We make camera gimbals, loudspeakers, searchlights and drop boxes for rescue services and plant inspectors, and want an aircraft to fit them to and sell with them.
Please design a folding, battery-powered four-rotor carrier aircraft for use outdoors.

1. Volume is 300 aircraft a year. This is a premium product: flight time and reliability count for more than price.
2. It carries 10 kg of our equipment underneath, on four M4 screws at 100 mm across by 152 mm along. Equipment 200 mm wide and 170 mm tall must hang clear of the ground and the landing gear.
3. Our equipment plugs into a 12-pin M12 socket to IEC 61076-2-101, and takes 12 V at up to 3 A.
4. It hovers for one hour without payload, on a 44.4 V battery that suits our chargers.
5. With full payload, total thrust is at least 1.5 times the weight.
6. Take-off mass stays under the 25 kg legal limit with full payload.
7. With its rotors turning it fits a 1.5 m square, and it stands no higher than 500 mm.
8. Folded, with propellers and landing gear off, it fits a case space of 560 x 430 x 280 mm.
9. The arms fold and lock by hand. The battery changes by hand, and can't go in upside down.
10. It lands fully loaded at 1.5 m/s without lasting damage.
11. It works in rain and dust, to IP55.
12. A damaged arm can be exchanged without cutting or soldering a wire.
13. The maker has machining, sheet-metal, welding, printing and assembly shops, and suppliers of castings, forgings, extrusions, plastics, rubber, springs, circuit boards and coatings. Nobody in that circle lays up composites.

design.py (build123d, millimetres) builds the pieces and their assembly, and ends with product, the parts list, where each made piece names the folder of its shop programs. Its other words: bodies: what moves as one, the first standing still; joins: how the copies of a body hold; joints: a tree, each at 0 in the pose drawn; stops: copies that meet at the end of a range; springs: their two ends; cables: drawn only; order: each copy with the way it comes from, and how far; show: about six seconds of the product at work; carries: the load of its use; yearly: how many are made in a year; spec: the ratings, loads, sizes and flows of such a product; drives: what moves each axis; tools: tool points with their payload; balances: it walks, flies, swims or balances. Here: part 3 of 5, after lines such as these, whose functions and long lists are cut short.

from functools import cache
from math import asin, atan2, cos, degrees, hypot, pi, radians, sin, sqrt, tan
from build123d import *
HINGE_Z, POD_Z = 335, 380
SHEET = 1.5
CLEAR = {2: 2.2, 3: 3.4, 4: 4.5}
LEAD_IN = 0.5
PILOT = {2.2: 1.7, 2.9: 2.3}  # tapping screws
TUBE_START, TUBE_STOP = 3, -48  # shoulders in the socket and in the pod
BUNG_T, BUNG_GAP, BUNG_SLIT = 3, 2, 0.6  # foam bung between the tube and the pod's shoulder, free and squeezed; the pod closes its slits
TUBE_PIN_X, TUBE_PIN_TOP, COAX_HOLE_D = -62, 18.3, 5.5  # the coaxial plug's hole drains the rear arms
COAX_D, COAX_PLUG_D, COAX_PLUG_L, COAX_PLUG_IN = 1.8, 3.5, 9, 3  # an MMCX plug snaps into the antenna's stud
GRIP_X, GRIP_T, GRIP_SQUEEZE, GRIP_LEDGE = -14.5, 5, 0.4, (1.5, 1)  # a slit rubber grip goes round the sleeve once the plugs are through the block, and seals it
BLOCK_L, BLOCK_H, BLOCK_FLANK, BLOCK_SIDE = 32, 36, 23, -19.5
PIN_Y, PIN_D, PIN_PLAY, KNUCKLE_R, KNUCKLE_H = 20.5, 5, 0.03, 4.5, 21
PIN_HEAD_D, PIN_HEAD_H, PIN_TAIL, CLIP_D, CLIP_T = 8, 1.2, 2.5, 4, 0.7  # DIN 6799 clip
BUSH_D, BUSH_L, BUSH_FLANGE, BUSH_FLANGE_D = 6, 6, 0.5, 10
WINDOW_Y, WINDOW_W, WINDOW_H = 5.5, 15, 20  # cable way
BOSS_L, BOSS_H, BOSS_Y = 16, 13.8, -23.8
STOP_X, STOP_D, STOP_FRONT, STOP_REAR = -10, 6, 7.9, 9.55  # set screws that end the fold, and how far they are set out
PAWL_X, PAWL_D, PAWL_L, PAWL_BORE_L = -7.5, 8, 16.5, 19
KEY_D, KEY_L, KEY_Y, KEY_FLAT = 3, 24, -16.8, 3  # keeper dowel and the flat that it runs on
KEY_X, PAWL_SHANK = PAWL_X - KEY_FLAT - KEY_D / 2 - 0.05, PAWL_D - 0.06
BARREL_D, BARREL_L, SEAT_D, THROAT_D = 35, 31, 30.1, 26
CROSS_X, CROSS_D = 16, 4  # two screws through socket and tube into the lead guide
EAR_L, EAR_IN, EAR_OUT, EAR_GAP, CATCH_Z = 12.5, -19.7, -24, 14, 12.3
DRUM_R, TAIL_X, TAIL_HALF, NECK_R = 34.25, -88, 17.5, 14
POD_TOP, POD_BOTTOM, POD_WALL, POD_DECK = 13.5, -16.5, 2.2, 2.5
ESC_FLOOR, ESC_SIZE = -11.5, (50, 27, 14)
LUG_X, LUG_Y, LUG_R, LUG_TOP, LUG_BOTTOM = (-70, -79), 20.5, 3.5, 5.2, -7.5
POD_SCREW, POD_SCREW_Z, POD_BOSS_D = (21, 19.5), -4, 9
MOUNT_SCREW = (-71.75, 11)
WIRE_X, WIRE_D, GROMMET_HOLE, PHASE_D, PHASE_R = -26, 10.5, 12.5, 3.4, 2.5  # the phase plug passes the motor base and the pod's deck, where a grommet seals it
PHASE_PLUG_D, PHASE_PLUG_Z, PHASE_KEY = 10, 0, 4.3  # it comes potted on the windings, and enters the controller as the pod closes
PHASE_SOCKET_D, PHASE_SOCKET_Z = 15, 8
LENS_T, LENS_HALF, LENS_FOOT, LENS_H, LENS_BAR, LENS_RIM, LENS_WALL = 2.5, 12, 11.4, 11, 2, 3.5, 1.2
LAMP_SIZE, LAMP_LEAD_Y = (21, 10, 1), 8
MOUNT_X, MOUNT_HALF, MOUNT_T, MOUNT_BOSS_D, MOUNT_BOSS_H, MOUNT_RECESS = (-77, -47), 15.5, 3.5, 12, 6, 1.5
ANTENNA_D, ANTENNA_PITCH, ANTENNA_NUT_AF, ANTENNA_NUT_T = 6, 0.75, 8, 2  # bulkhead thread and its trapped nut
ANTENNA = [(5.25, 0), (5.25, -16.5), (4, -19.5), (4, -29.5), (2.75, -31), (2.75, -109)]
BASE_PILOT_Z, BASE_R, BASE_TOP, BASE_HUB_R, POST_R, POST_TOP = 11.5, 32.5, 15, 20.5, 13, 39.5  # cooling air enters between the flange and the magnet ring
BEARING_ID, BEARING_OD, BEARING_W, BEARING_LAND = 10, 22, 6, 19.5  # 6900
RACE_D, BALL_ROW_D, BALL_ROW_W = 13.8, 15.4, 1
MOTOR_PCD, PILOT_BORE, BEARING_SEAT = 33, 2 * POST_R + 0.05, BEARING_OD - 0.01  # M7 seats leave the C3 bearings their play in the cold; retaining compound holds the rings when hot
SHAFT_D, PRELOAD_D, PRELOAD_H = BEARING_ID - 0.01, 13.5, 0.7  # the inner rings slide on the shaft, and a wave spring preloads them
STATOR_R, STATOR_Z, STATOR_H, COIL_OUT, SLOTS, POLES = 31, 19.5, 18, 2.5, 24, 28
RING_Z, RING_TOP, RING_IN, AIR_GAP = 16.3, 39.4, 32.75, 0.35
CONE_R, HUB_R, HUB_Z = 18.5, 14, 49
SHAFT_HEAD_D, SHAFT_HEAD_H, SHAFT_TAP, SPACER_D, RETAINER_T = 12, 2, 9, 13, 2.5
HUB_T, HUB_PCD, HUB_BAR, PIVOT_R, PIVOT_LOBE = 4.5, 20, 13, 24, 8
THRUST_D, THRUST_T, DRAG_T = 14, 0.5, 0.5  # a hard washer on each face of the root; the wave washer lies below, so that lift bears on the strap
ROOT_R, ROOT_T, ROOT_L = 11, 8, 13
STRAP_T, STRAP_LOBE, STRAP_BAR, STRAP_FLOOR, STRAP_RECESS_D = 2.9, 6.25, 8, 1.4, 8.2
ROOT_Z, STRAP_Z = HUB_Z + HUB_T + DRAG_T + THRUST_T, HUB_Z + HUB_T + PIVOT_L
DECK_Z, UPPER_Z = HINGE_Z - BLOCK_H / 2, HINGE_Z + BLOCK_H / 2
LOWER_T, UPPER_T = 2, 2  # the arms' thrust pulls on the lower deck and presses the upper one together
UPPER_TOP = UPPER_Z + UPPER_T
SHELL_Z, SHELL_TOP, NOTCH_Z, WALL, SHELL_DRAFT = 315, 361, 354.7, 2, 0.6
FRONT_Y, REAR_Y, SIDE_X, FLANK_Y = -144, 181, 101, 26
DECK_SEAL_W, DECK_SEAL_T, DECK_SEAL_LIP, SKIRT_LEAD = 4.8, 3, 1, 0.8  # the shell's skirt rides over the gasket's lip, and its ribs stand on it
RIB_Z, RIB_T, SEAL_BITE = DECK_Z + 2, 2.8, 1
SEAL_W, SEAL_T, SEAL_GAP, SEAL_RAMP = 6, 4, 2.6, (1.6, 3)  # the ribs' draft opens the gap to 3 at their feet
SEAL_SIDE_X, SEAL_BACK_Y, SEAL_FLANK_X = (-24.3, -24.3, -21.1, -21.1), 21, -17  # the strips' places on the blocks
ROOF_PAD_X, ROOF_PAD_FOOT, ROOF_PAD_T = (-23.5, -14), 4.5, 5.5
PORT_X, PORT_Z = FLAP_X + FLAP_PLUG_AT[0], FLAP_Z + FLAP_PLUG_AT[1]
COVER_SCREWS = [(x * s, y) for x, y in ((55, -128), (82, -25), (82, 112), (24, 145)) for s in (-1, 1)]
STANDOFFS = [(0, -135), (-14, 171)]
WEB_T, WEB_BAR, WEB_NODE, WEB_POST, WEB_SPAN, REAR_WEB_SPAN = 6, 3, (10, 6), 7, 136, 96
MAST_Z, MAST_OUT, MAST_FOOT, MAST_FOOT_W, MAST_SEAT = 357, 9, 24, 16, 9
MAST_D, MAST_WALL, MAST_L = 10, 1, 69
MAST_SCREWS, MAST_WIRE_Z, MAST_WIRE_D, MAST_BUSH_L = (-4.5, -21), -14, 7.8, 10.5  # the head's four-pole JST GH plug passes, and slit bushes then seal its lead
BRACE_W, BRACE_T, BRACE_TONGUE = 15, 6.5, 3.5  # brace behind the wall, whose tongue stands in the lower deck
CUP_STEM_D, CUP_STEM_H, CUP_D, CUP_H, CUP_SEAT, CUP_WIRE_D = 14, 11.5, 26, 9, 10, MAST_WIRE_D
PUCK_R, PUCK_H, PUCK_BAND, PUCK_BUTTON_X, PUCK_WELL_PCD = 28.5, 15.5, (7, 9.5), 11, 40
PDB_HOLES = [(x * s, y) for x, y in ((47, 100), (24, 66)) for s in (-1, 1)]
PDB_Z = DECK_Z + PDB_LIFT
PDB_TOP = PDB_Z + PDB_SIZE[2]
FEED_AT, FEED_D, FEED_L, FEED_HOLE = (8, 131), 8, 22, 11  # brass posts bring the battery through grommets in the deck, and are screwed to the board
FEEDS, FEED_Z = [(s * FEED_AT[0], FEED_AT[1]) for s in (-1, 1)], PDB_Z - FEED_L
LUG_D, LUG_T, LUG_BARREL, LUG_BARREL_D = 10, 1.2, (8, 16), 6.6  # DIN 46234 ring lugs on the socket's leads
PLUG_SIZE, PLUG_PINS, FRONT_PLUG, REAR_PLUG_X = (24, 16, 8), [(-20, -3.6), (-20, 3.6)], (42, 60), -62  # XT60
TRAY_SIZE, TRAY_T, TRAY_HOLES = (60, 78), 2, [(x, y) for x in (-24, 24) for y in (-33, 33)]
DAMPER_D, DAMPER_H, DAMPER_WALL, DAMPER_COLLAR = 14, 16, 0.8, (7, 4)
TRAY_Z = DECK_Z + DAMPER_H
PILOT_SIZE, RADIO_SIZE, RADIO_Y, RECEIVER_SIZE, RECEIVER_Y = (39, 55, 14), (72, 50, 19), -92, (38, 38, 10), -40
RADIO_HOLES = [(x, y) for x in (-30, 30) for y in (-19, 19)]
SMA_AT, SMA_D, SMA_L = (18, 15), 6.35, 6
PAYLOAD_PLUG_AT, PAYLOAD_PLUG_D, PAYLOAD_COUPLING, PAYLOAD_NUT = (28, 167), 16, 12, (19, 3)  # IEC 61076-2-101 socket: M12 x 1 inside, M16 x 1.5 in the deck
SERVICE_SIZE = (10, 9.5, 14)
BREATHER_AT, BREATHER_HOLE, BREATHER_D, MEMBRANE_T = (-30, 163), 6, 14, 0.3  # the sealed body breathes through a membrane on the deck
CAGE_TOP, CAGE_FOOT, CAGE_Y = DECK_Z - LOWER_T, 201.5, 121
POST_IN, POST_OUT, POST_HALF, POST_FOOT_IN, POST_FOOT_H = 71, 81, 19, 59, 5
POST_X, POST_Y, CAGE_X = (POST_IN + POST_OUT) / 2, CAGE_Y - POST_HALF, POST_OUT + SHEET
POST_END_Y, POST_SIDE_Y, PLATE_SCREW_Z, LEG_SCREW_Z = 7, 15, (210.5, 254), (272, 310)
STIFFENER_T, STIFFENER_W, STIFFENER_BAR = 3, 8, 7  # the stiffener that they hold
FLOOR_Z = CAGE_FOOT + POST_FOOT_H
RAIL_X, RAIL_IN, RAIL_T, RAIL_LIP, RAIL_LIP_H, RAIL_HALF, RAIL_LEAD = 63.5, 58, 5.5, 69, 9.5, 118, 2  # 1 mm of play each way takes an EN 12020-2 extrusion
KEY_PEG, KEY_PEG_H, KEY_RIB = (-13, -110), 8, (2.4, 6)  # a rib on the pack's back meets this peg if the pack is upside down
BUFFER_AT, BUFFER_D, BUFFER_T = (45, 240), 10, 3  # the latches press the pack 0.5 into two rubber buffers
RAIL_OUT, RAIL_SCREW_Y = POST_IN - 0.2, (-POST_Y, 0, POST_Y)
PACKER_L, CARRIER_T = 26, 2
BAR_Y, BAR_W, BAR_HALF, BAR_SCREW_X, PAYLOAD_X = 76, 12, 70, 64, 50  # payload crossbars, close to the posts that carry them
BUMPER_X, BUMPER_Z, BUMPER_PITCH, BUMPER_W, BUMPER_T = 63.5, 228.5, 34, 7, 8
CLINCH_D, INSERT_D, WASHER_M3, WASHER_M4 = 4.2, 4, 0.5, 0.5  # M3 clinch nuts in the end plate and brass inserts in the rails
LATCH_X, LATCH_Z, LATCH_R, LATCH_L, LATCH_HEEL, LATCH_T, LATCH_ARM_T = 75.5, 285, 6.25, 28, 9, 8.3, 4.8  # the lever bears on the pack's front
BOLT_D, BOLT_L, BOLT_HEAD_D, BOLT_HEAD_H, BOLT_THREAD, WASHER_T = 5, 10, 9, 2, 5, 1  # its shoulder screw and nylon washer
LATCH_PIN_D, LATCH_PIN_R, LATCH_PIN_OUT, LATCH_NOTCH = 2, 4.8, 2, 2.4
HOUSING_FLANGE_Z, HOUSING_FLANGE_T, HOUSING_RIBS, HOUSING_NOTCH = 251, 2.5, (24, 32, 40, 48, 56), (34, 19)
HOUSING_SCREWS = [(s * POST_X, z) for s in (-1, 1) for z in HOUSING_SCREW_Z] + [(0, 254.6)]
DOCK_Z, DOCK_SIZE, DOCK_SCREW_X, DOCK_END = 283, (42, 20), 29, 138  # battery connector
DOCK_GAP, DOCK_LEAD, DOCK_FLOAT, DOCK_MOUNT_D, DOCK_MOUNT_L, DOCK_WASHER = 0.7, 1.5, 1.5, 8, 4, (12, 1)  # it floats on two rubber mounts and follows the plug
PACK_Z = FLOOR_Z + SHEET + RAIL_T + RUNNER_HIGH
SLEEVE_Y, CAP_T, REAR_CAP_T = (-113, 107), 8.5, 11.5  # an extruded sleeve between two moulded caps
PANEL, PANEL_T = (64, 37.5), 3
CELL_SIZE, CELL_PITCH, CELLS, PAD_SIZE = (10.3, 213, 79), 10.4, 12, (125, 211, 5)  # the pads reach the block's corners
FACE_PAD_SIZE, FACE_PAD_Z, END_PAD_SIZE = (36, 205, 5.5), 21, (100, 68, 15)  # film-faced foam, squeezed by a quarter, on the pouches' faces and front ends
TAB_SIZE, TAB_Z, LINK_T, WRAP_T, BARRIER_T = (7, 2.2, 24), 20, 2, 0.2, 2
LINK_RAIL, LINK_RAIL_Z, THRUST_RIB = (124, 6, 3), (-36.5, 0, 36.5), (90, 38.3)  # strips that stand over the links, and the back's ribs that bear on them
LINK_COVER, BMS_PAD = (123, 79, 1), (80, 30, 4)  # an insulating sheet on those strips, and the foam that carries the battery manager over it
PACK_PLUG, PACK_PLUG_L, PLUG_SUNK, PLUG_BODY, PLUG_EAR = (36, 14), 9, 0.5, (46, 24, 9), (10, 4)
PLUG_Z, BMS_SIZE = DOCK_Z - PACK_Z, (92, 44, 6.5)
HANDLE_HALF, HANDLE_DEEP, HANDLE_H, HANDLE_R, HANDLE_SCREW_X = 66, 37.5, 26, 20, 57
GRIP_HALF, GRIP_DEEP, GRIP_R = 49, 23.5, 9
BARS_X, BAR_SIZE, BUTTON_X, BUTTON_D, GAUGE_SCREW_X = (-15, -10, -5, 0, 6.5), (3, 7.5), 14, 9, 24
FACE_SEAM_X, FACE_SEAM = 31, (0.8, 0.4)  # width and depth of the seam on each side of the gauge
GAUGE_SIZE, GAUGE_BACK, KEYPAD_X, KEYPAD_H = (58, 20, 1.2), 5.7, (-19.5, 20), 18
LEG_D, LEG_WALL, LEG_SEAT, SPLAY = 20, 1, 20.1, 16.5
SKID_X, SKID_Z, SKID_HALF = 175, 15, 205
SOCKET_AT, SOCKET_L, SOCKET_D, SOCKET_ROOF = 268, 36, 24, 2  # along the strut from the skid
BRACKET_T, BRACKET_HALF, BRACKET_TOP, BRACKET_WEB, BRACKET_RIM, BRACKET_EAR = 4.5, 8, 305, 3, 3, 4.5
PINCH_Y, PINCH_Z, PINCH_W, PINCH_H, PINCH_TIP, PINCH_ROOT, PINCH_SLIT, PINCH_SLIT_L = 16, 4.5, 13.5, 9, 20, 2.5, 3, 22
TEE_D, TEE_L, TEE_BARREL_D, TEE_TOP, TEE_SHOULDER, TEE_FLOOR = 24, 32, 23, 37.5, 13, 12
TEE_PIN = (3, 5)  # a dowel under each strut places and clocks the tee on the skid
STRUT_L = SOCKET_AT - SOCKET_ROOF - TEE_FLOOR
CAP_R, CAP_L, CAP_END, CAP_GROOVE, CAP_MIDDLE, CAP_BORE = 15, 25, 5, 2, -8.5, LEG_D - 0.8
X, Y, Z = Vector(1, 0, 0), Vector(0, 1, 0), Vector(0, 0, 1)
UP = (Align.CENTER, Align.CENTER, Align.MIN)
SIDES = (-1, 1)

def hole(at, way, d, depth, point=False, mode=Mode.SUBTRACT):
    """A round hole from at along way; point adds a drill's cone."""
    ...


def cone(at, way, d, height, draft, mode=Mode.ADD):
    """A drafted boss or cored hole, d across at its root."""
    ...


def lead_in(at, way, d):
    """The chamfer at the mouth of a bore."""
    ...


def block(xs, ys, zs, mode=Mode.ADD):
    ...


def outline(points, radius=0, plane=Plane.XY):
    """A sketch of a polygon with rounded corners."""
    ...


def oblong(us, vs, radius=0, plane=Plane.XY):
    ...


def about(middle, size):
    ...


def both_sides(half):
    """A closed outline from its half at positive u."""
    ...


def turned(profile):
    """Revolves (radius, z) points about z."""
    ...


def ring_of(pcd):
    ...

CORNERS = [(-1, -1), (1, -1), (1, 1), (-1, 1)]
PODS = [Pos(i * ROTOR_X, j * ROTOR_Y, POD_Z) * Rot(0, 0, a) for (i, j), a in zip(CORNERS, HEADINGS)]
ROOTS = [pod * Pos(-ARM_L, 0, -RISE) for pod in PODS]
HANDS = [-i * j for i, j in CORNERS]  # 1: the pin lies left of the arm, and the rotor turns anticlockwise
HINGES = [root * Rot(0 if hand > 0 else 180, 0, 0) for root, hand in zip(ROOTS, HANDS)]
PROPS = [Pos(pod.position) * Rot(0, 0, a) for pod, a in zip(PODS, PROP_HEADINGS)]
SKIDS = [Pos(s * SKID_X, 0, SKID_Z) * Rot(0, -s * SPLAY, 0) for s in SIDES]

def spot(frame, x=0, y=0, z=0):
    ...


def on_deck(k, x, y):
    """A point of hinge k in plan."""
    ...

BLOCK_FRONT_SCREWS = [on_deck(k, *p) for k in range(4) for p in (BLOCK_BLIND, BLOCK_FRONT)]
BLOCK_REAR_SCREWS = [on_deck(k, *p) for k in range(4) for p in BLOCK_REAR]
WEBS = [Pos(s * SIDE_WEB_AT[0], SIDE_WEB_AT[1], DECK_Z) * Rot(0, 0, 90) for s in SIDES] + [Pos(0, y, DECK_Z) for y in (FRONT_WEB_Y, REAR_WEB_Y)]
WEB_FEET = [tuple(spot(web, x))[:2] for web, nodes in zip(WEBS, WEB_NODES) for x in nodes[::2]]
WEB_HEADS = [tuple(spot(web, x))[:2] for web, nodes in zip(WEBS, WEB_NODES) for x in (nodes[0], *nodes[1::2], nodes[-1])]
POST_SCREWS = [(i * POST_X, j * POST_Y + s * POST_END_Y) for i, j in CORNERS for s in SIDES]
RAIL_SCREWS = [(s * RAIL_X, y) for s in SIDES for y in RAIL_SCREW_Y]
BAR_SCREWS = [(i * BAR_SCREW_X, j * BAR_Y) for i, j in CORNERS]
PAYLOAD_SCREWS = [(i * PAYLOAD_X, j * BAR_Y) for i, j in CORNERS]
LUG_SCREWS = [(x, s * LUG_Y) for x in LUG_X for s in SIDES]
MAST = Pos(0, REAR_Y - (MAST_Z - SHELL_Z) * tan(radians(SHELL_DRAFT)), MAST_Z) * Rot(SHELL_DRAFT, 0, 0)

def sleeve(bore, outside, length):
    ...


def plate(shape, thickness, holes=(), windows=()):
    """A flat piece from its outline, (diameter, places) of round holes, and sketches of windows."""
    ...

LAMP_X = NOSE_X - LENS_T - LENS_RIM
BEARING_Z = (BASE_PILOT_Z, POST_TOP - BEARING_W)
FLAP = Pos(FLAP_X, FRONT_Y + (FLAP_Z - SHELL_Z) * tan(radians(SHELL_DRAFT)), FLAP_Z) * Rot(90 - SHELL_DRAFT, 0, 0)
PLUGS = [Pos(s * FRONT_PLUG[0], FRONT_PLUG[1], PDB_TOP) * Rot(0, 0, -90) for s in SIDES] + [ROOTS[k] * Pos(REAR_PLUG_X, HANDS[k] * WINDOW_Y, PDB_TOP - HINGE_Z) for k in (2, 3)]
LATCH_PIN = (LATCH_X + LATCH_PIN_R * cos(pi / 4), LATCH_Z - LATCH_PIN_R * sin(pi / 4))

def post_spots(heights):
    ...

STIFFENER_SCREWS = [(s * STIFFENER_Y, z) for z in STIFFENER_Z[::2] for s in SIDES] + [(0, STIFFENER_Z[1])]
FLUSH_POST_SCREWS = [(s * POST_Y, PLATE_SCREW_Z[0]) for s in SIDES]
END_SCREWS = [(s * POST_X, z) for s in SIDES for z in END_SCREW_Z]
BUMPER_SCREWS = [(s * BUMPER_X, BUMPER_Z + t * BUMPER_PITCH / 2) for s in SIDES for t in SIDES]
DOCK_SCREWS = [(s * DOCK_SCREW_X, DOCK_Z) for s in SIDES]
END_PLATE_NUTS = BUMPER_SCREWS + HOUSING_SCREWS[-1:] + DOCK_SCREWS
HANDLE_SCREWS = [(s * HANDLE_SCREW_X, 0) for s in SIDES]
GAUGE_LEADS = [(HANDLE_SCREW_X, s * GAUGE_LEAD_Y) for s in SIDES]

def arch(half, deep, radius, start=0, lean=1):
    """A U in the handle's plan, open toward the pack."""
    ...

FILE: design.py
def handle_body(inset=0):
    high, start = HANDLE_H / 2 - inset, -1 if inset else 0
    with BuildPart() as body:
        extrude(arch(HANDLE_HALF - inset, HANDLE_DEEP - inset, HANDLE_R - inset, start), HANDLE_H, both=True)
        section = both_sides([(high + 0.3, start), (high - 0.3, HANDLE_DEEP + 1)])
        extrude(outline(section, plane=Plane.YZ), HANDLE_HALF + 1, both=True, mode=Mode.INTERSECT)
    return body.part


def keys(play, z):
    with BuildSketch(Plane.XY.offset(z)) as shapes:
        with Locations(*[(x, 0) for x in BARS_X]):
            SlotOverall(BAR_SIZE[1] + play, BAR_SIZE[0] + play, rotation=90)
        with Locations((BUTTON_X, 0)):
            Circle((BUTTON_D + play) / 2)
    return shapes.sketch


GAUGE_Z = HANDLE_DEEP - GAUGE_BACK - GAUGE_SIZE[2]
GAUGE_SCREWS = [(s * GAUGE_SCREW_X, 0) for s in SIDES]


@cache
def make_handle():
    outside, inside = handle_body(), handle_body(WALL)
    with BuildPart() as room:
        add(inside)
        for at in HANDLE_SCREWS:
            cone((*at, 0), Z, 5.6, HANDLE_DEEP, -0.5, Mode.SUBTRACT)
        for at in GAUGE_SCREWS:
            cone((*at, HANDLE_DEEP - GAUGE_BACK), Z, 7, GAUGE_BACK, -1, Mode.SUBTRACT)
    with BuildPart() as handle:
        add(outside)
        add(room.part, mode=Mode.SUBTRACT)
        extrude(arch(GRIP_HALF, GRIP_DEEP, GRIP_R, -1, 3), HANDLE_H, both=True, mode=Mode.SUBTRACT)
        extrude(keys(0.2, HANDLE_DEEP), -WALL, mode=Mode.SUBTRACT)
        for s in SIDES:
            block(about(s * FACE_SEAM_X, FACE_SEAM[0]), about(0, 2 * HANDLE_H), (HANDLE_DEEP - FACE_SEAM[1], HANDLE_DEEP), Mode.SUBTRACT)
        for at in HANDLE_SCREWS:
            cone((*at, 0), Z, PILOT[2.9] + 0.1, 22, 0.5, Mode.SUBTRACT)
        for at in GAUGE_SCREWS:
            hole((*at, HANDLE_DEEP), -Z, 2.5, GAUGE_BACK)
            hole((*at, HANDLE_DEEP), -Z, 4.5, 1.9)
    return handle.part


@cache
def make_handle_liner():
    high = HANDLE_H / 2 - WALL - 0.15
    with BuildPart() as liner:
        extrude(arch(GRIP_HALF + WALL, GRIP_DEEP + WALL, GRIP_R + WALL, -1, 3), HANDLE_H, both=True)
        extrude(arch(GRIP_HALF, GRIP_DEEP, GRIP_R, -1, 3), HANDLE_H, both=True, mode=Mode.SUBTRACT)
        extrude(outline(both_sides([(high + 0.3, 0), (high - 0.3, HANDLE_DEEP)]), plane=Plane.YZ), HANDLE_HALF, both=True, mode=Mode.INTERSECT)
        for at in GAUGE_SCREWS:
            cone((*at, GRIP_DEEP + WALL), Z, 5, GAUGE_Z - GRIP_DEEP - WALL, 1)
            cone((*at, GAUGE_Z), -Z, PILOT[2.2] + 0.05, 5.5, 0.5, Mode.SUBTRACT)
    return liner.part


@cache
def make_keypad():
    with BuildPart() as pad:
        extrude(oblong(KEYPAD_X, about(0, KEYPAD_H), 1.5), GAUGE_BACK - WALL, dir=-Z, taper=-1)
        extrude(oblong((KEYPAD_X[0] + 1, KEYPAD_X[1] - 1), about(0, KEYPAD_H - 2), 0.5, Plane.XY.offset(-1)), -GAUGE_BACK, mode=Mode.SUBTRACT)
        hole((BUTTON_X, 0, -1), -Z, 2.5, 0.4, mode=Mode.ADD)
        extrude(keys(0, 0), WALL)
    return pad.part


@cache
def make_gauge_board():
    return plate(oblong(about(0, GAUGE_SIZE[0]), about(0, GAUGE_SIZE[1])), GAUGE_SIZE[2], [(2.5, GAUGE_SCREWS)])


CELL_X = [(n - (CELLS - 1) / 2) * CELL_PITCH for n in range(CELLS)]


@cache
def make_tab_barrier():
    slots = [oblong(about(x, TAB_SIZE[0] + 0.4), about(s * TAB_Z, TAB_SIZE[2] + 0.4)) for x in CELL_X for s in SIDES]
    return plate(oblong(about(0, CELLS * CELL_PITCH + 1), about(0, CELL_SIZE[2]), 1), BARRIER_T, windows=slots)


@cache
def make_cell_link():
    return plate(oblong(about(0, CELL_PITCH + TAB_SIZE[0] + 1), about(0, TAB_SIZE[2] + 2), 1), LINK_T)


def slip(size):
    return plate(oblong(about(0, size[0]), about(0, size[1]), 2), size[2])


@cache
def make_cell_pad():
    return slip(PAD_SIZE)


@cache
def make_face_pad():
    return slip(FACE_PAD_SIZE)


@cache
def make_end_pad():
    return slip(END_PAD_SIZE)


@cache
def make_link_rail():
    return slip(LINK_RAIL)


@cache
def make_link_cover():
    return slip(LINK_COVER)


# Landing gear

def on_strut(x, z):
    """A point of the right leg's frame, in (x, z)."""
    p = spot(SKIDS[1], x, 0, z)
    return p.X, p.Z


def bracket_window():
    face, toe, heel = CAGE_X + BRACKET_T, on_strut(SOCKET_D / 2, SOCKET_AT), on_strut(-SOCKET_D / 2, SOCKET_AT)
    with BuildSketch(Plane.XZ) as window:
        Polygon((face - 2, heel[1] - 1), toe, (face - 2, BRACKET_TOP + 2.6), align=None)
        offset(amount=-BRACKET_RIM, kind=Kind.INTERSECTION)
        fillet(window.vertices(), 2.2)
    return window.sketch


@cache
def make_leg_socket():
    """On the right side about y = 0, with its pinch lugs toward +y."""
    leg, face, mouth = SKIDS[1], CAGE_X + BRACKET_T, SOCKET_AT - SOCKET_L
    toe, heel = on_strut(SOCKET_D / 2, SOCKET_AT), on_strut(-SOCKET_D / 2, SOCKET_AT)
    sole = lambda x: heel[1] + (x - heel[0]) * tan(radians(SPLAY))
    with BuildPart() as barrel:
        with BuildSketch(Plane.XY.offset(mouth)) as plan:
            Circle(SOCKET_D / 2)
            add(oblong(about(0, PINCH_W), (0, PINCH_TIP)))
            fillet([v for v in plan.vertices() if 0 < v.Y < PINCH_Y], 5.5)
        extrude(amount=SOCKET_L)
        with BuildSketch(Plane.XZ) as waist:
            add(oblong((SOCKET_D / 2, 2 * SOCKET_D), (mouth + PINCH_H, SOCKET_AT + 5), PINCH_ROOT))
        revolve(waist.sketch, Axis.Z, mode=Mode.SUBTRACT)
        hole((0, 0, mouth), Z, LEG_SEAT, SOCKET_L - SOCKET_ROOF)
        lead_in((0, 0, mouth), Z, LEG_SEAT)
        with BuildSketch(Plane.XZ):
            with Locations((0, mouth)):
                SlotOverall(2 * PINCH_SLIT_L, PINCH_SLIT, rotation=90)
        extrude(amount=-SOCKET_D, mode=Mode.SUBTRACT)
        hole((0, PINCH_Y, mouth + PINCH_Z), X, CLEAR[4], PINCH_W / 2)
        hole((0, PINCH_Y, mouth + PINCH_Z), -X, 4, PINCH_W / 2)
    window = bracket_window()
    with BuildPart() as socket:
        top = LEG_SCREW_Z[1] + BRACKET_EAR
        side = [(CAGE_X, sole(CAGE_X)), toe, on_strut(SOCKET_D / 2, SOCKET_AT + 1.5), (face, BRACKET_TOP), (face, top), (CAGE_X, top)]
        extrude(outline(side, plane=Plane.XZ), BRACKET_HALF, both=True)
        fillet([e for e in socket.edges().filter_by(Axis.Y) if abs(e.center().Z - BRACKET_TOP) < 1e-6], 6)
        with BuildSketch(Plane.YZ.offset(CAGE_X)):
            with Locations(*[(0, z) for z in LEG_SCREW_Z]):
                SlotCenterToCenter(2 * POST_SIDE_Y, 2 * BRACKET_EAR - 0.4)
        extrude(amount=BRACKET_T)
        extrude(outline([side[0], toe, (toe[0], heel[1] - 5), (CAGE_X, heel[1] - 5)], plane=Plane.XZ), 2 * POST_SIDE_Y, both=True, mode=Mode.SUBTRACT)
        for s in SIDES:
            extrude(Pos(0, s * BRACKET_WEB / 2, 0) * window, BRACKET_HALF, dir=Y * s, mode=Mode.SUBTRACT)
            for z in LEG_SCREW_Z:
                hole((CAGE_X, s * POST_SIDE_Y, z), X, CLEAR[3], BRACKET_T)
        add(leg * barrel.part)
    return socket.part


@cache
def make_leg_socket_mirrored():
    return mirror(make_leg_socket(), Plane.XZ)


@cache
def make_strut():
    return sleeve(LEG_D - 2 * LEG_WALL, LEG_D, STRUT_L)


@cache
def make_skid():
    with BuildPart() as skid:
        add(sleeve(LEG_D - 2 * LEG_WALL, LEG_D, 2 * SKID_HALF))
        for s in SIDES:
            hole((0, 0, SKID_HALF + s * POST_Y), X, TEE_PIN[0], LEG_D)
    return skid.part


@cache
def make_tee():
    """The skid runs along y, the strut along z."""
    with BuildPart() as tee:
        hole((0, -TEE_L / 2, 0), Y, TEE_D, TEE_L, mode=Mode.ADD)
        block(about(0, TEE_D), about(0, TEE_D), (0, TEE_SHOULDER))
        hole((0, 0, TEE_SHOULDER), Z, TEE_BARREL_D, TEE_TOP - TEE_SHOULDER, mode=Mode.ADD)
        hole((0, -TEE_L / 2, 0), Y, LEG_SEAT, TEE_L)
        hole((0, 0, TEE_FLOOR), Z, LEG_SEAT, TEE_TOP)
        hole((0, 0, 0), Z, TEE_PIN[0], TEE_FLOOR)
        for at, way in (((0, 0, TEE_TOP), -Z), ((0, -TEE_L / 2, 0), Y), ((0, TEE_L / 2, 0), -Y)):
            lead_in(at, way, LEG_SEAT)
    return tee.part


@cache
def make_skid_cap():
    """The skid ends at z = 0, and comes from below."""
    lip = CAP_END - CAP_L
    with BuildPart() as cap:
        with BuildSketch(Plane.XZ):
            with BuildLine():
                a, b = (CAP_R, CAP_MIDDLE - CAP_GROOVE / 2), (CAP_R, CAP_MIDDLE + CAP_GROOVE / 2)
                RadiusArc((LEG_D / 2 + 1.5, lip), a, -CAP_R - 2)
                Polyline(a, (CAP_R - 1, a[1]), (CAP_R - 1, b[1]), b)
                RadiusArc(b, (LEG_D / 2 + 1, CAP_END), -CAP_R - 7)
                Polyline((LEG_D / 2 + 1, CAP_END), (0, CAP_END), (0, 0), (CAP_BORE / 2, 0), (CAP_BORE / 2, lip), (LEG_D / 2 + 1.5, lip))
            make_face()
        revolve(axis=Axis.Z)
    return cap.part


# Bought parts

def hexagon_socket(z, across, depth):
    with BuildSketch(Plane.XY.offset(z)) as key:
        RegularPolygon(across / 2, 6, major_radius=False)
    extrude(key.sketch, -depth, mode=Mode.SUBTRACT)


@cache
def screw(kind, d, length):
    """ISO 4026, ISO 4762, ISO 7380, ISO 10642 or a pan-head tapping screw; the shank points down from z = 0."""
    r, neck = d / 2, -0.62 * d * (kind == "ISO10642")
    if kind == "ISO10642":
        top, tip, key = [(1.12 * d, 0), (0, 0)], (0.4 * d, 0.1 * d), 0.65 * d
    elif kind == "ISO4026":
        top, tip, key = [(0, 0)], (0.4 * d, 0.1 * d), d / 2
    elif kind == "ISO4762":
        head = {3: 2.75, 4: 3.5}[d]
        top, tip, key = [(head, 0), (head, 0.9 * d), (0.9 * head, d), (0, d)], (r - 0.12 * d, 0.12 * d), {3: 2.5, 4: 3}[d]
    elif kind == "ISO7380":
        top, tip, key = [(0.95 * d, 0), (0.95 * d, 0.083 * d), (0.865 * d, 0.22 * d), (0.39 * d, 0.55 * d), (0, 0.55 * d)], (r - 0.12 * d, 0.12 * d), {3: 2, 4: 2.5}[d]
    else:
        top, tip, key = [(0.95 * d, 0), (0.95 * d, 0.48 * d), (0.62 * d, 0.83 * d), (0, 0.83 * d)], (0.1 * d, 0.8 * d), 0.6 * d
    with BuildPart() as part:
        turned([(0, -length), (tip[0], -length), (r, tip[1] - length), (r, neck), *top])
        hexagon_socket(top[-1][1], key, 0.55 * (top[-1][1] or d))
    return part.part


@cache
def shoulder_bolt():
    """Its shoulder stands on z = 0."""
    with BuildPart() as bolt:
        turned([(0, -BOLT_THREAD), (2, -BOLT_THREAD), (2, 0), (BOLT_D / 2, 0), (BOLT_D / 2, BOLT_L), (BOLT_HEAD_D / 2, BOLT_L), (BOLT_HEAD_D / 2, BOLT_L + BOLT_HEAD_H),
                (0, BOLT_L + BOLT_HEAD_H)])
        hexagon_socket(BOLT_L + BOLT_HEAD_H, 3, 2)
    return bolt.part


@cache
def wing_screw():
    with BuildPart() as part:
        turned([(0, -16), (2, -16), (2, 0), (3.8, 0), (3.8, 6), (0, 6)])
        extrude(outline(both_sides([(3, -4), (8.5, -2.5), (8.5, 2.5), (3, 4)]), 1, Plane.XY.offset(6)), 6.5)
    return part.part


@cache
def ring(bore, outside, length):
    return sleeve(bore, outside, length)


@cache
def bearing_inner():
    with BuildPart() as part:
        add(ring(BEARING_ID, RACE_D, BEARING_W))
        revolve(oblong((RACE_D / 2 - 1, BALL_ROW_D / 2), about(BEARING_W / 2, BALL_ROW_W), plane=Plane.XZ), Axis.Z)
    return part.part


@cache
def bearing_outer():
    with BuildPart() as part:
        add(ring(RACE_D + 0.2, BEARING_OD, BEARING_W))
        hole((0, 0, (BEARING_W - BALL_ROW_W) / 2 - 0.03), Z, BALL_ROW_D + 0.2, BALL_ROW_W + 0.06)
    return part.part


@cache
def dowel(d, length):
    with BuildPart() as part:
        Cylinder(d / 2, length, align=UP)
        chamfer(part.edges().filter_by(GeomType.CIRCLE), d / 10)
    return part.part


@cache
def e_clip():
    with BuildPart() as clip:
        add(ring(CLIP_D, 9, CLIP_T))
        block((0, 5), (-1.7, 1.7), (0, CLIP_T), Mode.SUBTRACT)
    return clip.part


@cache
def flanged_bush():
    with BuildPart() as bush:
        end, r = BUSH_FLANGE - BUSH_L, BUSH_D / 2 + 0.02
        turned([(PIN_D / 2, end), (r - 0.3, end), (r, end + 0.5), (r, 0), (BUSH_FLANGE_D / 2, 0), (BUSH_FLANGE_D / 2, 0.1), (BUSH_FLANGE_D / 2 - 0.6, BUSH_FLANGE),
                (PIN_D / 2, BUSH_FLANGE)])
    return bush.part


@cache
def hexagon(across, bore, length):
    """A nut or a standoff."""
    with BuildPart() as part:
        with BuildSketch():
            RegularPolygon(across / 2, 6, major_radius=False)
            Circle(bore / 2, mode=Mode.SUBTRACT)
        extrude(amount=length)
    return part.part


@cache
def clinch_nut():
    with BuildPart() as part:
        turned([(1.5, -0.9), (CLINCH_D / 2, -0.9), (CLINCH_D / 2, 0), (3.15, 0), (3.15, 1.5), (1.5, 1.5)])
    return part.part


@cache
def insert():
    with BuildPart() as part:
        turned([(1.5, -4), (INSERT_D / 2, -4), (INSERT_D / 2, 0), (1.5, 0)])
    return part.part


@cache
def membrane(d):
    with BuildPart() as part:
        Cylinder(d / 2, MEMBRANE_T, align=UP)
    return part.part


@cache
def buffer():
    with BuildPart() as part:
        cone((0, 0, 0), -Z, BUFFER_D, BUFFER_T, 15)
    return part.part


PHASES = [(PHASE_R * cos(radians(a)), PHASE_R * sin(radians(a))) for a in (0, 120, 240)]


@cache
def phase_grommet():
    """It is pushed over the phase plug into the pod's deck, under which its lip lies."""
    r, bore = GROMMET_HOLE / 2, PHASE_PLUG_D / 2 - 0.15
    with BuildPart() as part:
        turned([(bore, -1), (r + 1, -1), (r + 1, 0), (r + 0.25, 0), (r + 0.25, POD_DECK - 0.8), (r - 0.3, POD_DECK - 0.2), (bore, POD_DECK - 0.2)])
    return part.part


@cache
def damper():
    """A hollow ball between two threaded collars."""
    (r, neck), (low, high) = (d / 2 for d in (DAMPER_D, DAMPER_COLLAR[0])), (DAMPER_COLLAR[1], DAMPER_H - DAMPER_COLLAR[1])
    with BuildPart() as part:
        with BuildSketch(Plane.XZ):
            with BuildLine():
                ThreePointArc((neck, low - DAMPER_WALL), (r, DAMPER_H / 2), (neck, high + DAMPER_WALL))
                Polyline((neck, high + DAMPER_WALL), (neck, DAMPER_H), (1.5, DAMPER_H), (1.5, high), (neck, high))
                ThreePointArc((neck, high), (r - DAMPER_WALL, DAMPER_H / 2), (neck, low))
                Polyline((neck, low), (1.5, low), (1.5, 0), (neck, 0), (neck, low - DAMPER_WALL))
            make_face()
        revolve(axis=Axis.Z)
    return part.part


@cache
def grommet():
    bore, r, lip = FEED_D / 2 - 0.2, FEED_HOLE / 2, FEED_HOLE / 2 + 2
    with BuildPart() as part:
        turned([(bore, -1.5), (lip, -1.5), (lip, 0), (r, 0), (r, LOWER_T), (lip, LOWER_T), (lip, LOWER_T + 1.5), (bore, LOWER_T + 1.5)])
    return part.part


@cache
def ring_lug():
    """Its tongue lies under z = 0, and its barrel along +x."""
    with BuildPart() as lug:
        hole((0, 0, 0), -Z, LUG_D, LUG_T, mode=Mode.ADD)
        block((0, LUG_BARREL[0] + 1), about(0, LUG_BARREL_D - 2), (-LUG_T, 0))
        hole((LUG_BARREL[0], 0, 0.1 - LUG_BARREL_D / 2), X, LUG_BARREL_D, LUG_BARREL[1] - LUG_BARREL[0], mode=Mode.ADD)
        hole((0, 0, 0), -Z, 4.3, LUG_T)
    return lug.part


@cache
def stator():
    with BuildPart() as part:
        top = STATOR_Z + STATOR_H
        turned([(POST_R + 0.02, STATOR_Z), (21, STATOR_Z), (21, STATOR_Z - COIL_OUT), (29.5, STATOR_Z - COIL_OUT), (29.5, STATOR_Z), (STATOR_R, STATOR_Z),
                (STATOR_R, top), (29.5, top), (29.5, top + COIL_OUT), (21, top + COIL_OUT), (21, top), (POST_R + 0.02, top)])
        with PolarLocations(STATOR_R - 3.5, SLOTS, start_angle=180 / SLOTS):
            Box(12, 0.9, 2 * HUB_Z, mode=Mode.SUBTRACT)
    return part.part


@cache
def magnet_ring():
    with BuildPart() as part:
        turned([(RING_IN, RING_Z), (DRUM_R, RING_Z), (DRUM_R, RING_TOP - 0.7), (DRUM_R - 0.7, RING_TOP), (RING_IN, RING_TOP)])
        with Locations((0, 0, STATOR_Z - 0.3)):
            with PolarLocations(STATOR_R + AIR_GAP + 1, POLES):
                Box(2, 5.6, STATOR_H, align=UP)
    return part.part


@cache
def unit(size, radius=2, threads=()):
    """The case of a bought unit, on z = 0."""
    with BuildPart() as part:
        extrude(oblong(about(0, size[0]), about(0, size[1]), radius), size[2])
        for at in threads:
            hole((*at, 0), Z, 3, 7)
    return part.part


def phase_key(play, z):
    """The D that keys the phase plug."""
    with BuildSketch(Plane.XY.offset(z)) as key:
        with Locations((WIRE_X, 0)):
            Circle(PHASE_PLUG_D / 2 + play)
        with Locations((WIRE_X - PHASE_KEY - play - 1, 0)):
            Rectangle(2, PHASE_PLUG_D, mode=Mode.SUBTRACT)
    return key.sketch


@cache
def phase_plug():
    with BuildPart() as plug:
        extrude(phase_key(0, PHASE_PLUG_Z), PHASE_SOCKET_Z + 0.5 - PHASE_PLUG_Z)
        hole((WIRE_X, 0, STATOR_Z - COIL_OUT), -Z, PHASE_PLUG_D, STATOR_Z - COIL_OUT - PHASE_SOCKET_Z - 0.5, mode=Mode.ADD)
        chamfer(plug.edges().group_by(Axis.Z)[0], LEAD_IN)
    return plug.part


@cache
def speed_controller():
    """In the pod's frame; the socket for the motor's phases stands at its tail."""
    with BuildPart() as part:
        add(Pos(WIRE_X + ESC_SIZE[0] / 2, 0, ESC_FLOOR) * unit(ESC_SIZE, 3))
        hole((WIRE_X, 0, ESC_FLOOR), Z, PHASE_SOCKET_D, PHASE_SOCKET_Z - ESC_FLOOR, mode=Mode.ADD)
        extrude(phase_key(0.1, PHASE_PLUG_Z - 0.3), POD_TOP, mode=Mode.SUBTRACT)
        lead_in((WIRE_X, 0, PHASE_SOCKET_Z), -Z, PHASE_PLUG_D + 0.2)
    return part.part


@cache
def flight_controller():
    """A row of keyed, latching sockets lies at each end."""
    with BuildPart() as part:
        add(unit(PILOT_SIZE, 3))
        with Locations(*[(x, s * PILOT_SIZE[1] / 2, 10) for x in (-13, -6.5, 0, 6.5, 13) for s in SIDES], (0, -PILOT_SIZE[1] / 2, 5), (0, PILOT_SIZE[1] / 2, 5)):
            Box(5.5, 4, 4)
    return part.part


@cache
def radio():
    """An SMA socket stands on each side."""
    with BuildPart() as part:
        add(unit(RADIO_SIZE, 3, tuple(RADIO_HOLES)))
        for s in SIDES:
            hole((s * RADIO_SIZE[0] / 2, *SMA_AT), X * s, SMA_D, SMA_L, mode=Mode.ADD)
    return part.part


@cache
def rod_antenna():
    with BuildPart() as part:
        turned([(0, MOUNT_BOSS_H - 0.2), (ANTENNA_D / 2, MOUNT_BOSS_H - 0.2), (ANTENNA_D / 2, 0), *ANTENNA, (0, ANTENNA[-1][1])])
        hole((0, 0, MOUNT_BOSS_H - 0.2), -Z, COAX_PLUG_D, COAX_PLUG_IN)
    return part.part


@cache
def gnss_head():
    with BuildPart() as head:
        with BuildSketch(Plane.XZ):
            with BuildLine():
                Polyline((0, PUCK_H), (0, 0), (CUP_D / 2 + 3, 0))
                ThreePointArc((CUP_D / 2 + 3, 0), (PUCK_R - 6, 2.6), (PUCK_R, PUCK_BAND[0]))
                Line((PUCK_R, PUCK_BAND[0]), (PUCK_R, PUCK_BAND[1]))
                Spline((PUCK_R, PUCK_BAND[1]), (PUCK_R - 8, 13), (0, PUCK_H), tangents=[(-0.6, 0.8), (-1, 0)])
            make_face()
        revolve(axis=Axis.Z)
        hole((PUCK_BUTTON_X, 0, PUCK_BAND[1]), Z, 5, PUCK_H - PUCK_BAND[1], mode=Mode.ADD)
        for at in ring_of(PUCK_WELL_PCD):
            hole((*at, 0), Z, 3.5, 4)
    return head.part


PACK_END, PAYLOAD_TOP = SLEEVE_Y[1] + REAR_CAP_T, 14


@cache
def battery_socket():
    """Its face lies on z = 0, and its tongue points down."""
    face = PACK_END + DOCK_GAP
    flange = CAGE_Y + SHEET - face
    with BuildPart() as part:
        extrude(oblong(about(0, DOCK_SIZE[0]), about(0, DOCK_SIZE[1]), 2), DOCK_END - face)
        extrude(oblong(about(0, 2 * DOCK_SCREW_X + DOCK_WASHER[0] + 1), about(0, DOCK_SIZE[1]), 2, Plane.XY.offset(flange)), DOCK_MOUNT_L - 0.1)
        extrude(oblong(about(0, PACK_PLUG[0]), about(0, PACK_PLUG[1]), 2), -DOCK_GAP - PACK_PLUG_L)
        chamfer(part.edges().group_by(Axis.Z)[0], 1)
        for s in SIDES:
            hole((s * DOCK_SCREW_X, 0, flange), Z, DOCK_MOUNT_D, DOCK_MOUNT_L)
    return part.part


@cache
def battery_plug():
    """Its shoulder lies on z = 0; its contacts lie in the recess."""
    mouth, way = Plane.XY.offset(WALL - PLUG_SUNK), [size + 0.4 for size in PACK_PLUG]
    with BuildPart() as part:
        extrude(oblong(about(0, PLUG_BODY[0]), about(0, PLUG_BODY[1]), 2), -PLUG_BODY[2])
        extrude(oblong(about(0, 2 * DOCK_SCREW_X + PLUG_EAR[0]), about(0, PLUG_EAR[0]), 2, Plane.XY.offset(-WALL)), -PLUG_EAR[1])
        extrude(oblong(about(0, DOCK_SIZE[0]), about(0, DOCK_SIZE[1]), 2), WALL - PLUG_SUNK)
        extrude(oblong(*(about(0, size) for size in way), 2, mouth), -PACK_PLUG_L, mode=Mode.SUBTRACT)
        extrude(oblong(*(about(0, size + 2 * DOCK_LEAD) for size in way), 2 + DOCK_LEAD, mouth), -DOCK_LEAD - 0.1, taper=45, mode=Mode.SUBTRACT)
        for s in SIDES:
            hole((s * DOCK_SCREW_X, 0, -WALL), -Z, 3, PLUG_EAR[1])
    return part.part


@cache
def service_socket():
    """Its USB-C mouth faces -y."""
    with BuildPart() as part:
        add(unit(SERVICE_SIZE, 1))
        with BuildSketch(Plane.XZ.offset(SERVICE_SIZE[1] / 2)):
            with Locations((0, PORT_Z - DECK_Z)):
                SlotOverall(8.34, 2.56)
        extrude(amount=-6.2, mode=Mode.SUBTRACT)
    return part.part


@cache
def cell():
    """Its two tabs are folded flat on the +y end."""
    with BuildPart() as part:
        add(unit(CELL_SIZE, 1))
        for s in SIDES:
            block(about(0, TAB_SIZE[0]), (0, CELL_SIZE[1] / 2 + TAB_SIZE[1]), about(CELL_SIZE[2] / 2 + s * TAB_Z, TAB_SIZE[2]))
    return part.part


@cache
def cell_wrap():
    wide, high = (CELLS - 1) * CELL_PITCH + CELL_SIZE[0], CELL_SIZE[2]
    with BuildPart() as part:
        with BuildSketch(Plane.XZ):
            Rectangle(wide + 2 * WRAP_T, high + 2 * WRAP_T)
            Rectangle(wide, high, mode=Mode.SUBTRACT)
        extrude(amount=CELL_SIZE[1] / 2, both=True)
    return part.part


@cache
def payload_socket():
    """Its flange lies under z = 0, and its mouth faces down."""
    with BuildPart() as part:
        r, inside = PAYLOAD_PLUG_D / 2, PAYLOAD_COUPLING / 2
        turned([(inside, -1.5), (r + 1.5, -1.5), (r + 1.5, 0), (r, 0), (r, 10), (inside, 10), (inside, PAYLOAD_TOP), (0, PAYLOAD_TOP), (0, 0), (4, 0), (4, 7.5), (inside, 7.5)])
    return part.part


# Places of all copies

def facing(frame, at, way):
    """The place of a part whose z points along way."""
    return frame * Location(Plane(Vector(at), z_dir=way))


def over(spots, z, way=Z, frames=(Location(),)):
    return [facing(frame, (*at, z), way) for frame in frames for at in spots]


def upright(origin, x_dir, z_dir):
    return Location(Plane(origin, x_dir=x_dir, z_dir=z_dir))


def seal_seat(k, at, way):
    """The place of a strip that stands on hinge block k at a point, and faces along way."""
    out = spot(HINGES[k], *way) - spot(HINGES[k])
    return upright((*on_deck(k, *at), RIB_Z), out, out.cross(Z)) * Pos(0, 0, -SEAL_W / 2)


HERE = Location()
FRONT_PODS = PODS[:2]
PAWLS = [h * upright((PAWL_X, BOSS_Y, 0), X, -Y) for h in HINGES]
PIVOTS = [prop * Rot(0, 0, a) * Pos(PIVOT_R, 0, 0) for prop in PROPS for a in (0, 180)]

LATCHES = [Pos(s * LATCH_X, -CAGE_Y, LATCH_Z) * Rot(90, 0, 0) for s in SIDES]
POSTS = [Pos(0, j * POST_Y, 0) * Rot(0, 0, 0 if i > 0 else 180) for i, j in CORNERS]
LEG_FEET = [skid * Pos(0, j * POST_Y, 0) for skid in SKIDS for j in SIDES]
RAILS = [Pos(0, 0, FLOOR_Z + SHEET) * Rot(0, 0, a) for a in (0, 180)] + [Pos(0, 0, CAGE_TOP) * Rot(0, 0, a) * Rot(180, 0, 0) for a in (0, 180)]
SIDE_WALLS = [upright((POST_OUT, 0, 0), Y, X), upright((-POST_OUT, 0, 0), -Y, -X)]
END_WALL = upright((0, CAGE_Y + SHEET, 0), X, -Y)
PACK_FRONT, PACK_BACK = upright((0, SLEEVE_Y[0], PACK_Z), X, -Y), upright((0, SLEEVE_Y[1], PACK_Z), -X, Y)
HANDLE = PACK_FRONT * Pos(0, 0, CAP_T + PANEL_T)
CELL_Y = SLEEVE_Y[0] + 1 + CELL_SIZE[1] / 2
TAB_Y = CELL_Y + CELL_SIZE[1] / 2 + TAB_SIZE[1]
STEM = MAST * Pos(0, MAST_OUT, -MAST_SEAT)
BMS_Y = PACK_END - WALL - BMS_SIZE[2] / 2
RADIO_SCREWS = [(x, RADIO_Y + y) for x, y in RADIO_HOLES]
PINCH_FRAMES = [skid * Pos(s * PINCH_W / 2, j * (POST_Y - PINCH_Y), SOCKET_AT - SOCKET_L + PINCH_Z) * upright((0, 0, 0), Y, X * s) for s, skid in zip(SIDES, SKIDS) for j in SIDES]

AT = {
    "Lower deck": [Pos(0, 0, CAGE_TOP)],
    "Upper deck": [Pos(0, 0, UPPER_Z)],
    "Hinge block": HINGES,
    "Pawl": PAWLS,
    "Pawl spring": [facing(h, (PAWL_X, BOSS_Y + PAWL_BORE_L, 0), -Y) for h in HINGES],
    "Pawl keeper": [h * Pos(KEY_X, KEY_Y, BLOCK_H / 2 - KEY_L - 0.2) for h in HINGES],
    "Pawl button": PAWLS,
    "Lead grip": [h * upright((GRIP_X, WINDOW_Y, 0), Y, X) for h in HINGES],
    "Hinge pin": [r * Pos(0, hand * PIN_Y, BLOCK_H / 2) for r, hand in zip(ROOTS, HANDS)],
    "Pin clip": [r * Pos(0, hand * PIN_Y, -BLOCK_H / 2 - CLIP_T - 0.05) * Rot(0, 0, 180) for r, hand in zip(ROOTS, HANDS)],
    "Hinge bush": [facing(h, (0, PIN_Y, s * KNUCKLE_H / 2), Z * s) for h in HINGES for s in SIDES],
    "Stop screw": [facing(h, (STOP_X, BLOCK_FLANK + (STOP_FRONT if k < 2 else STOP_REAR), 0), Y) for k, h in enumerate(HINGES)],
    "Arm socket": HINGES,
    "Catch plate": [h * upright((PAWL_X, EAR_OUT, 0), X, -Y) for h in HINGES],
    "Catch screw": [facing(h, (PAWL_X, EAR_OUT - SHEET, s * CATCH_Z), -Y) for h in HINGES for s in SIDES],
    "Lead guide": [h * upright((0, 0, 0), -Z, X) for h in HINGES],
    "Cross screw": [facing(h, (CROSS_X, s * BARREL_D / 2, 0), Y * s) for h in HINGES for s in SIDES],
    "Arm tube": ROOTS,
    "Pod base": PODS,
    "Pod top": PODS,
    "Pod gasket": PODS,
    "Tube bung": [p * upright((TUBE_STOP - BUNG_T, 0, 0), Y, X) for p in PODS],
    "Phase grommet": over([(WIRE_X, 0)], POD_TOP - POD_DECK, frames=PODS),
    "Coax bush": over([(TUBE_PIN_X, 0)], POD_BOTTOM, frames=FRONT_PODS),
    "Coax plug": over([(TUBE_PIN_X, 0)], POD_BOTTOM - 0.2 - COAX_PLUG_IN, frames=FRONT_PODS),
    "Clamp screw": over(LUG_SCREWS, LUG_TOP, frames=PODS),
    "Pod screw": over([(POD_SCREW[0], s * POD_SCREW[1]) for s in SIDES], POD_SCREW_Z, -Z, PODS),
    "Tube screw": over([(TUBE_PIN_X, 0)], TUBE_PIN_TOP, frames=PODS),
    "Speed controller": PODS,
    "Phase plug": PODS,
    "Green lens": PODS[:2],
    "Red lens": PODS[2:],
    "Lamp board": [p * upright((LAMP_X - LAMP_SIZE[2], 0, -LENS_H / 2), Y, X) for p in PODS],
    "Antenna mount": [p * Pos(0, 0, POD_BOTTOM) for p in FRONT_PODS],
    "Mount screw": over([(MOUNT_SCREW[0], s * MOUNT_SCREW[1]) for s in SIDES], POD_BOTTOM - MOUNT_T + MOUNT_RECESS, -Z, FRONT_PODS),
    "Rod antenna": [p * Pos(TUBE_PIN_X, 0, POD_BOTTOM - MOUNT_BOSS_H) for p in FRONT_PODS],
    "Antenna nut": [p * Pos(TUBE_PIN_X, 0, POD_BOTTOM - ANTENNA_NUT_T - 0.2) for p in FRONT_PODS],
    "Motor base": PODS,
    "Motor screw": over(ring_of(MOTOR_PCD), POD_TOP - POD_DECK, -Z, PODS),
    "Stator": PODS,
    "Bearing outer ring": [p * Pos(0, 0, z) for p in PODS for z in BEARING_Z],
    "Bearing inner ring": [p * Pos(0, 0, z) for p in PODS for z in BEARING_Z],
    "Shaft": PROPS,
    "Bell": PROPS,
    "Magnet ring": PROPS,
    "Bell spacer": [p * Pos(0, 0, POST_TOP + PRELOAD_H) for p in PROPS],
    "Bearing spring": [p * Pos(0, 0, POST_TOP) for p in PROPS],
    "Retainer": over([(0, 0)], BASE_PILOT_Z, -Z, PROPS),
    "Retainer screw": over([(0, 0)], BASE_PILOT_Z - RETAINER_T, -Z, PROPS),
    "Hub plate": [p * Pos(0, 0, HUB_Z) for p in PROPS],
    "Hub screw": over(ring_of(HUB_PCD), HUB_Z + HUB_T, frames=PROPS),
    "Hub strap": [p * Pos(0, 0, STRAP_Z) for p in PROPS],
    "Pivot sleeve": [p * Pos(0, 0, HUB_Z + HUB_T) for p in PIVOTS],
    "Blade bolt": [p * Pos(0, 0, STRAP_Z + STRAP_FLOOR) for p in PIVOTS],
    "Blade wave washer": [p * Pos(0, 0, HUB_Z + HUB_T) for p in PIVOTS],
    "Blade washer": [p * Pos(0, 0, z) for p in PIVOTS for z in (ROOT_Z - THRUST_T, ROOT_Z + ROOT_T)],
    "Blade bush": [p * Pos(0, 0, ROOT_Z) for p in PIVOTS],
    "Blade CW": [p * Pos(0, 0, ROOT_Z) for n, p in enumerate(PIVOTS) if HANDS[n // 2] < 0],
    "Blade CCW": [p * Pos(0, 0, ROOT_Z) for n, p in enumerate(PIVOTS) if HANDS[n // 2] > 0],
    "Block screw": over(BLOCK_FRONT_SCREWS, CAGE_TOP, -Z),
    "Inner block screw": over(BLOCK_REAR_SCREWS, CAGE_TOP, -Z),
    "Upper deck screw": over(BLOCK_REAR_SCREWS + STANDOFFS + WEB_HEADS, UPPER_TOP),
    "Deck standoff": over(STANDOFFS, DECK_Z),
    "Deck web": [web * upright((0, WEB_T / 2, 0), X, -Y) for web in WEBS[:-1]],
    "Rear web": [WEBS[-1] * upright((0, WEB_T / 2, 0), X, -Y)],
    "Web screw": over(WEB_FEET, CAGE_TOP, -Z),
    "Standoff screw": over(STANDOFFS + PDB_HOLES, CAGE_TOP, -Z),
    "Deck gasket": [Pos(0, 0, DECK_Z)],
    "Corner seal": [seal_seat(k, *seat) for k in range(4)
                    for seat in (((SEAL_SIDE_X[k], BLOCK_SIDE), -Y), ((-BLOCK_L, SEAL_BACK_Y), -X) if k < 2 else ((SEAL_FLANK_X, BLOCK_FLANK), Y))],
    "Roof pad": [h * Pos(0, 0, hand * (UPPER_TOP - HINGE_Z + ROOF_PAD_T / 2) - ROOF_PAD_T / 2) for h, hand in zip(HINGES, HANDS)],
    "Breather": over([BREATHER_AT], DECK_Z),
    "Shell": [HERE],
    "Shell sleeve": over(BLOCK_FRONT_SCREWS, UPPER_TOP),
    "Shell screw": over(BLOCK_FRONT_SCREWS, SHELL_TOP),
    "Cover": [HERE],
    "Cover gasket": [Pos(0, 0, SHELL_TOP)],
    "Cover insert": over(COVER_SCREWS, SHELL_TOP),
    "Cover screw": over(COVER_SCREWS, SHELL_TOP + WALL),
    "Service flap": [FLAP],
    "Service socket": [Pos(PORT_X, FRONT_Y + WALL - DECK_SEAL_LIP + DECK_SEAL_W + SERVICE_SIZE[1] / 2, DECK_Z)],
    "Mast foot": [MAST],
    "Mast brace": [MAST * upright((BRACE_W / 2, -WALL, 0), -Y, -X)],
    "Mast bush": [facing(MAST, (0, MAST_BUSH_L - WALL - BRACE_T, MAST_WIRE_Z), -Y), STEM * Pos(0, 0, MAST_L - CUP_SEAT + CUP_STEM_H + CUP_H - MAST_BUSH_L)],
    "Mast screw": [facing(MAST, (0, -WALL - BRACE_T, z), -Y) for z in MAST_SCREWS],
    "Mast tube": [STEM],
    "Mast cup": [STEM * Pos(0, 0, MAST_L - CUP_SEAT)],
    "Satellite head": [STEM * Pos(0, 0, MAST_L - CUP_SEAT + CUP_STEM_H + CUP_H)],
    "Second receiver": [Pos(0, RECEIVER_Y, UPPER_TOP)],
    "Power board": [Pos(0, 0, PDB_Z)],
    "Board spacer": over(PDB_HOLES, DECK_Z),
    "Board screw": over(PDB_HOLES, PDB_TOP),
    "Arm plug": [p * Pos(-PLUG_SIZE[0] / 2, 0, 0) for p in PLUGS],
    "Damper": over(TRAY_HOLES, DECK_Z),
    "Controller tray": [Pos(0, 0, TRAY_Z)],
    "Tray screw": over(TRAY_HOLES, TRAY_Z + TRAY_T),
    "Flight controller": [Pos(0, 0, TRAY_Z + TRAY_T)],
    "Radio": [Pos(0, RADIO_Y, DECK_Z)],
    "Unit screw": over(TRAY_HOLES + RADIO_SCREWS, CAGE_TOP, -Z),
    "Grommet": over(FEEDS, CAGE_TOP),
    "Feed post": over(FEEDS, FEED_Z),
    "Feed lug": [Pos(*at, FEED_Z) * Rot(0, 0, a) for at, a in zip(FEEDS, (180, 0))],
    "Lug screw": over(FEEDS, FEED_Z - LUG_T, -Z),
    "Feed screw": over(FEEDS, PDB_TOP + WASHER_M4),
    "Feed washer": over(FEEDS, PDB_TOP),
    "Payload socket": over([PAYLOAD_PLUG_AT], CAGE_TOP),
    "Payload socket nut": over([PAYLOAD_PLUG_AT], DECK_Z),
    "Cage post": POSTS,
    "Post screw": over(POST_SCREWS, DECK_Z),
    "Side plate": SIDE_WALLS,
    "Side stiffener": [wall * Pos(0, 0, -STIFFENER_T) for wall in SIDE_WALLS],
    "Stiffener screw": over(STIFFENER_SCREWS, SHEET, frames=SIDE_WALLS),
    "Flush screw": over(FLUSH_POST_SCREWS, SHEET, frames=SIDE_WALLS),
    "Side screw": [facing(HERE, (s * CAGE_X, y, z), X * s) for s in SIDES for y, z in post_spots(PLATE_SCREW_Z)],
    "End plate": [END_WALL],
    "End screw": [facing(END_WALL, (*at, 0), -Z) for at in END_SCREWS],
    "Bumper": [END_WALL * Pos(s * BUMPER_X, BUMPER_Z, -BUMPER_T) for s in SIDES],
    "Clinch nut": over(END_PLATE_NUTS, SHEET, frames=[END_WALL]),
    "Bumper washer": over(BUMPER_SCREWS, -BUMPER_T, -Z, [END_WALL]),
    "Bumper screw": over(BUMPER_SCREWS, -BUMPER_T - WASHER_M3, -Z, [END_WALL]),
    "Battery socket": [upright((0, PACK_END + DOCK_GAP, DOCK_Z), -X, Y)],
    "Socket mount": over(DOCK_SCREWS, 0, -Z, [END_WALL]),
    "Socket washer": over(DOCK_SCREWS, -DOCK_MOUNT_L, -Z, [END_WALL]),
    "Socket screw": over(DOCK_SCREWS, -DOCK_MOUNT_L - DOCK_WASHER[1], -Z, [END_WALL]),
    "Pack buffer": over([(s * BUFFER_AT[0], BUFFER_AT[1]) for s in SIDES], SHEET, -Z, [END_WALL]),
    "Connector housing": [Pos(0, CAGE_Y + SHEET, 0)],
    "Housing screw": [facing(END_WALL, (*at, -HOUSING_FLANGE_T), -Z) for at in HOUSING_SCREWS[:-1]],
    "Housing chin screw": [facing(END_WALL, (*HOUSING_SCREWS[-1], -HOUSING_FLANGE_T), -Z)],
    "Cage floor": [Pos(0, 0, FLOOR_Z)],
    "Key peg": over([KEY_PEG], FLOOR_Z),
    "Battery rail": RAILS,
    "Rail insert": over([(RAIL_X, y) for y in RAIL_SCREW_Y], 0, -Z, RAILS),
    "Upper rail screw": over(RAIL_SCREWS, DECK_Z),
    "Lower rail screw": over(RAIL_SCREWS, CAGE_FOOT - CARRIER_T, -Z),
    "Carrier plate": [Pos(0, 0, CAGE_FOOT - CARRIER_T)],
    "Carrier screw": over(POST_SCREWS, CAGE_FOOT - CARRIER_T, -Z),
    "Packer": [Pos(0, 0, CAGE_FOOT) * Rot(0, 0, a) for a in (0, 180)],
    "Payload crossbar": [Pos(0, s * BAR_Y, CAGE_FOOT) for s in SIDES],
    "Crossbar screw": over(BAR_SCREWS, CAGE_FOOT - CARRIER_T, -Z),
    "Payload spacer": over(PAYLOAD_SCREWS, CAGE_FOOT - CARRIER_T, -Z),
    "Battery latch": LATCHES,
    "Latch bolt": LATCHES,
    "Latch washer": [p * Pos(0, 0, LATCH_T) for p in LATCHES],
    "Latch wave washer": [p * Pos(0, 0, LATCH_T + WASHER_T) for p in LATCHES],
    "Latch stop pin": [facing(HERE, (s * LATCH_PIN[0], 8 - LATCH_PIN_OUT - CAGE_Y, LATCH_PIN[1]), -Y) for s in SIDES],
    "Battery sleeve": [upright((0, SLEEVE_Y[1], PACK_Z), X, -Y)],
    "Cell": [Pos(x, CELL_Y, PACK_Z) * Rot(0, 180 * (n % 2), 0) * Pos(0, 0, -CELL_SIZE[2] / 2) for n, x in enumerate(CELL_X)],  # every other one turned over, for the series links
    "Tab barrier": [upright((0, TAB_Y - TAB_SIZE[1], PACK_Z), X, Y)],
    "Cell link": [upright((x + CELL_PITCH / 2, TAB_Y, PACK_Z + TAB_Z * (-1) ** n), X, Y) for n, x in enumerate(CELL_X[:-1])],
    "Cell wrap": [Pos(0, CELL_Y, PACK_Z)],
    "Cell pad": [Pos(0, CELL_Y, PACK_Z) * Rot(0, a, 0) * Pos(0, 0, CELL_SIZE[2] / 2 + WRAP_T) for a in (0, 180)],
    "Face pad": [Pos(0, CELL_Y, PACK_Z + t * FACE_PAD_Z) * Rot(0, s * 90, 0) * Pos(0, 0, CELL_X[-1] + CELL_SIZE[0] / 2 + WRAP_T) for s, t in CORNERS],
    "End pad": [HANDLE * Pos(0, 0, -WALL - END_PAD_SIZE[2])],
    "Link rail": [upright((0, TAB_Y - TAB_SIZE[1] + BARRIER_T, PACK_Z + z), X, Y) for z in LINK_RAIL_Z],
    "Gauge bush": over(GAUGE_LEADS, 0, -Z, [HANDLE]),
    "Link cover": [PACK_BACK * Pos(0, 0, -LINK_COVER[2])],
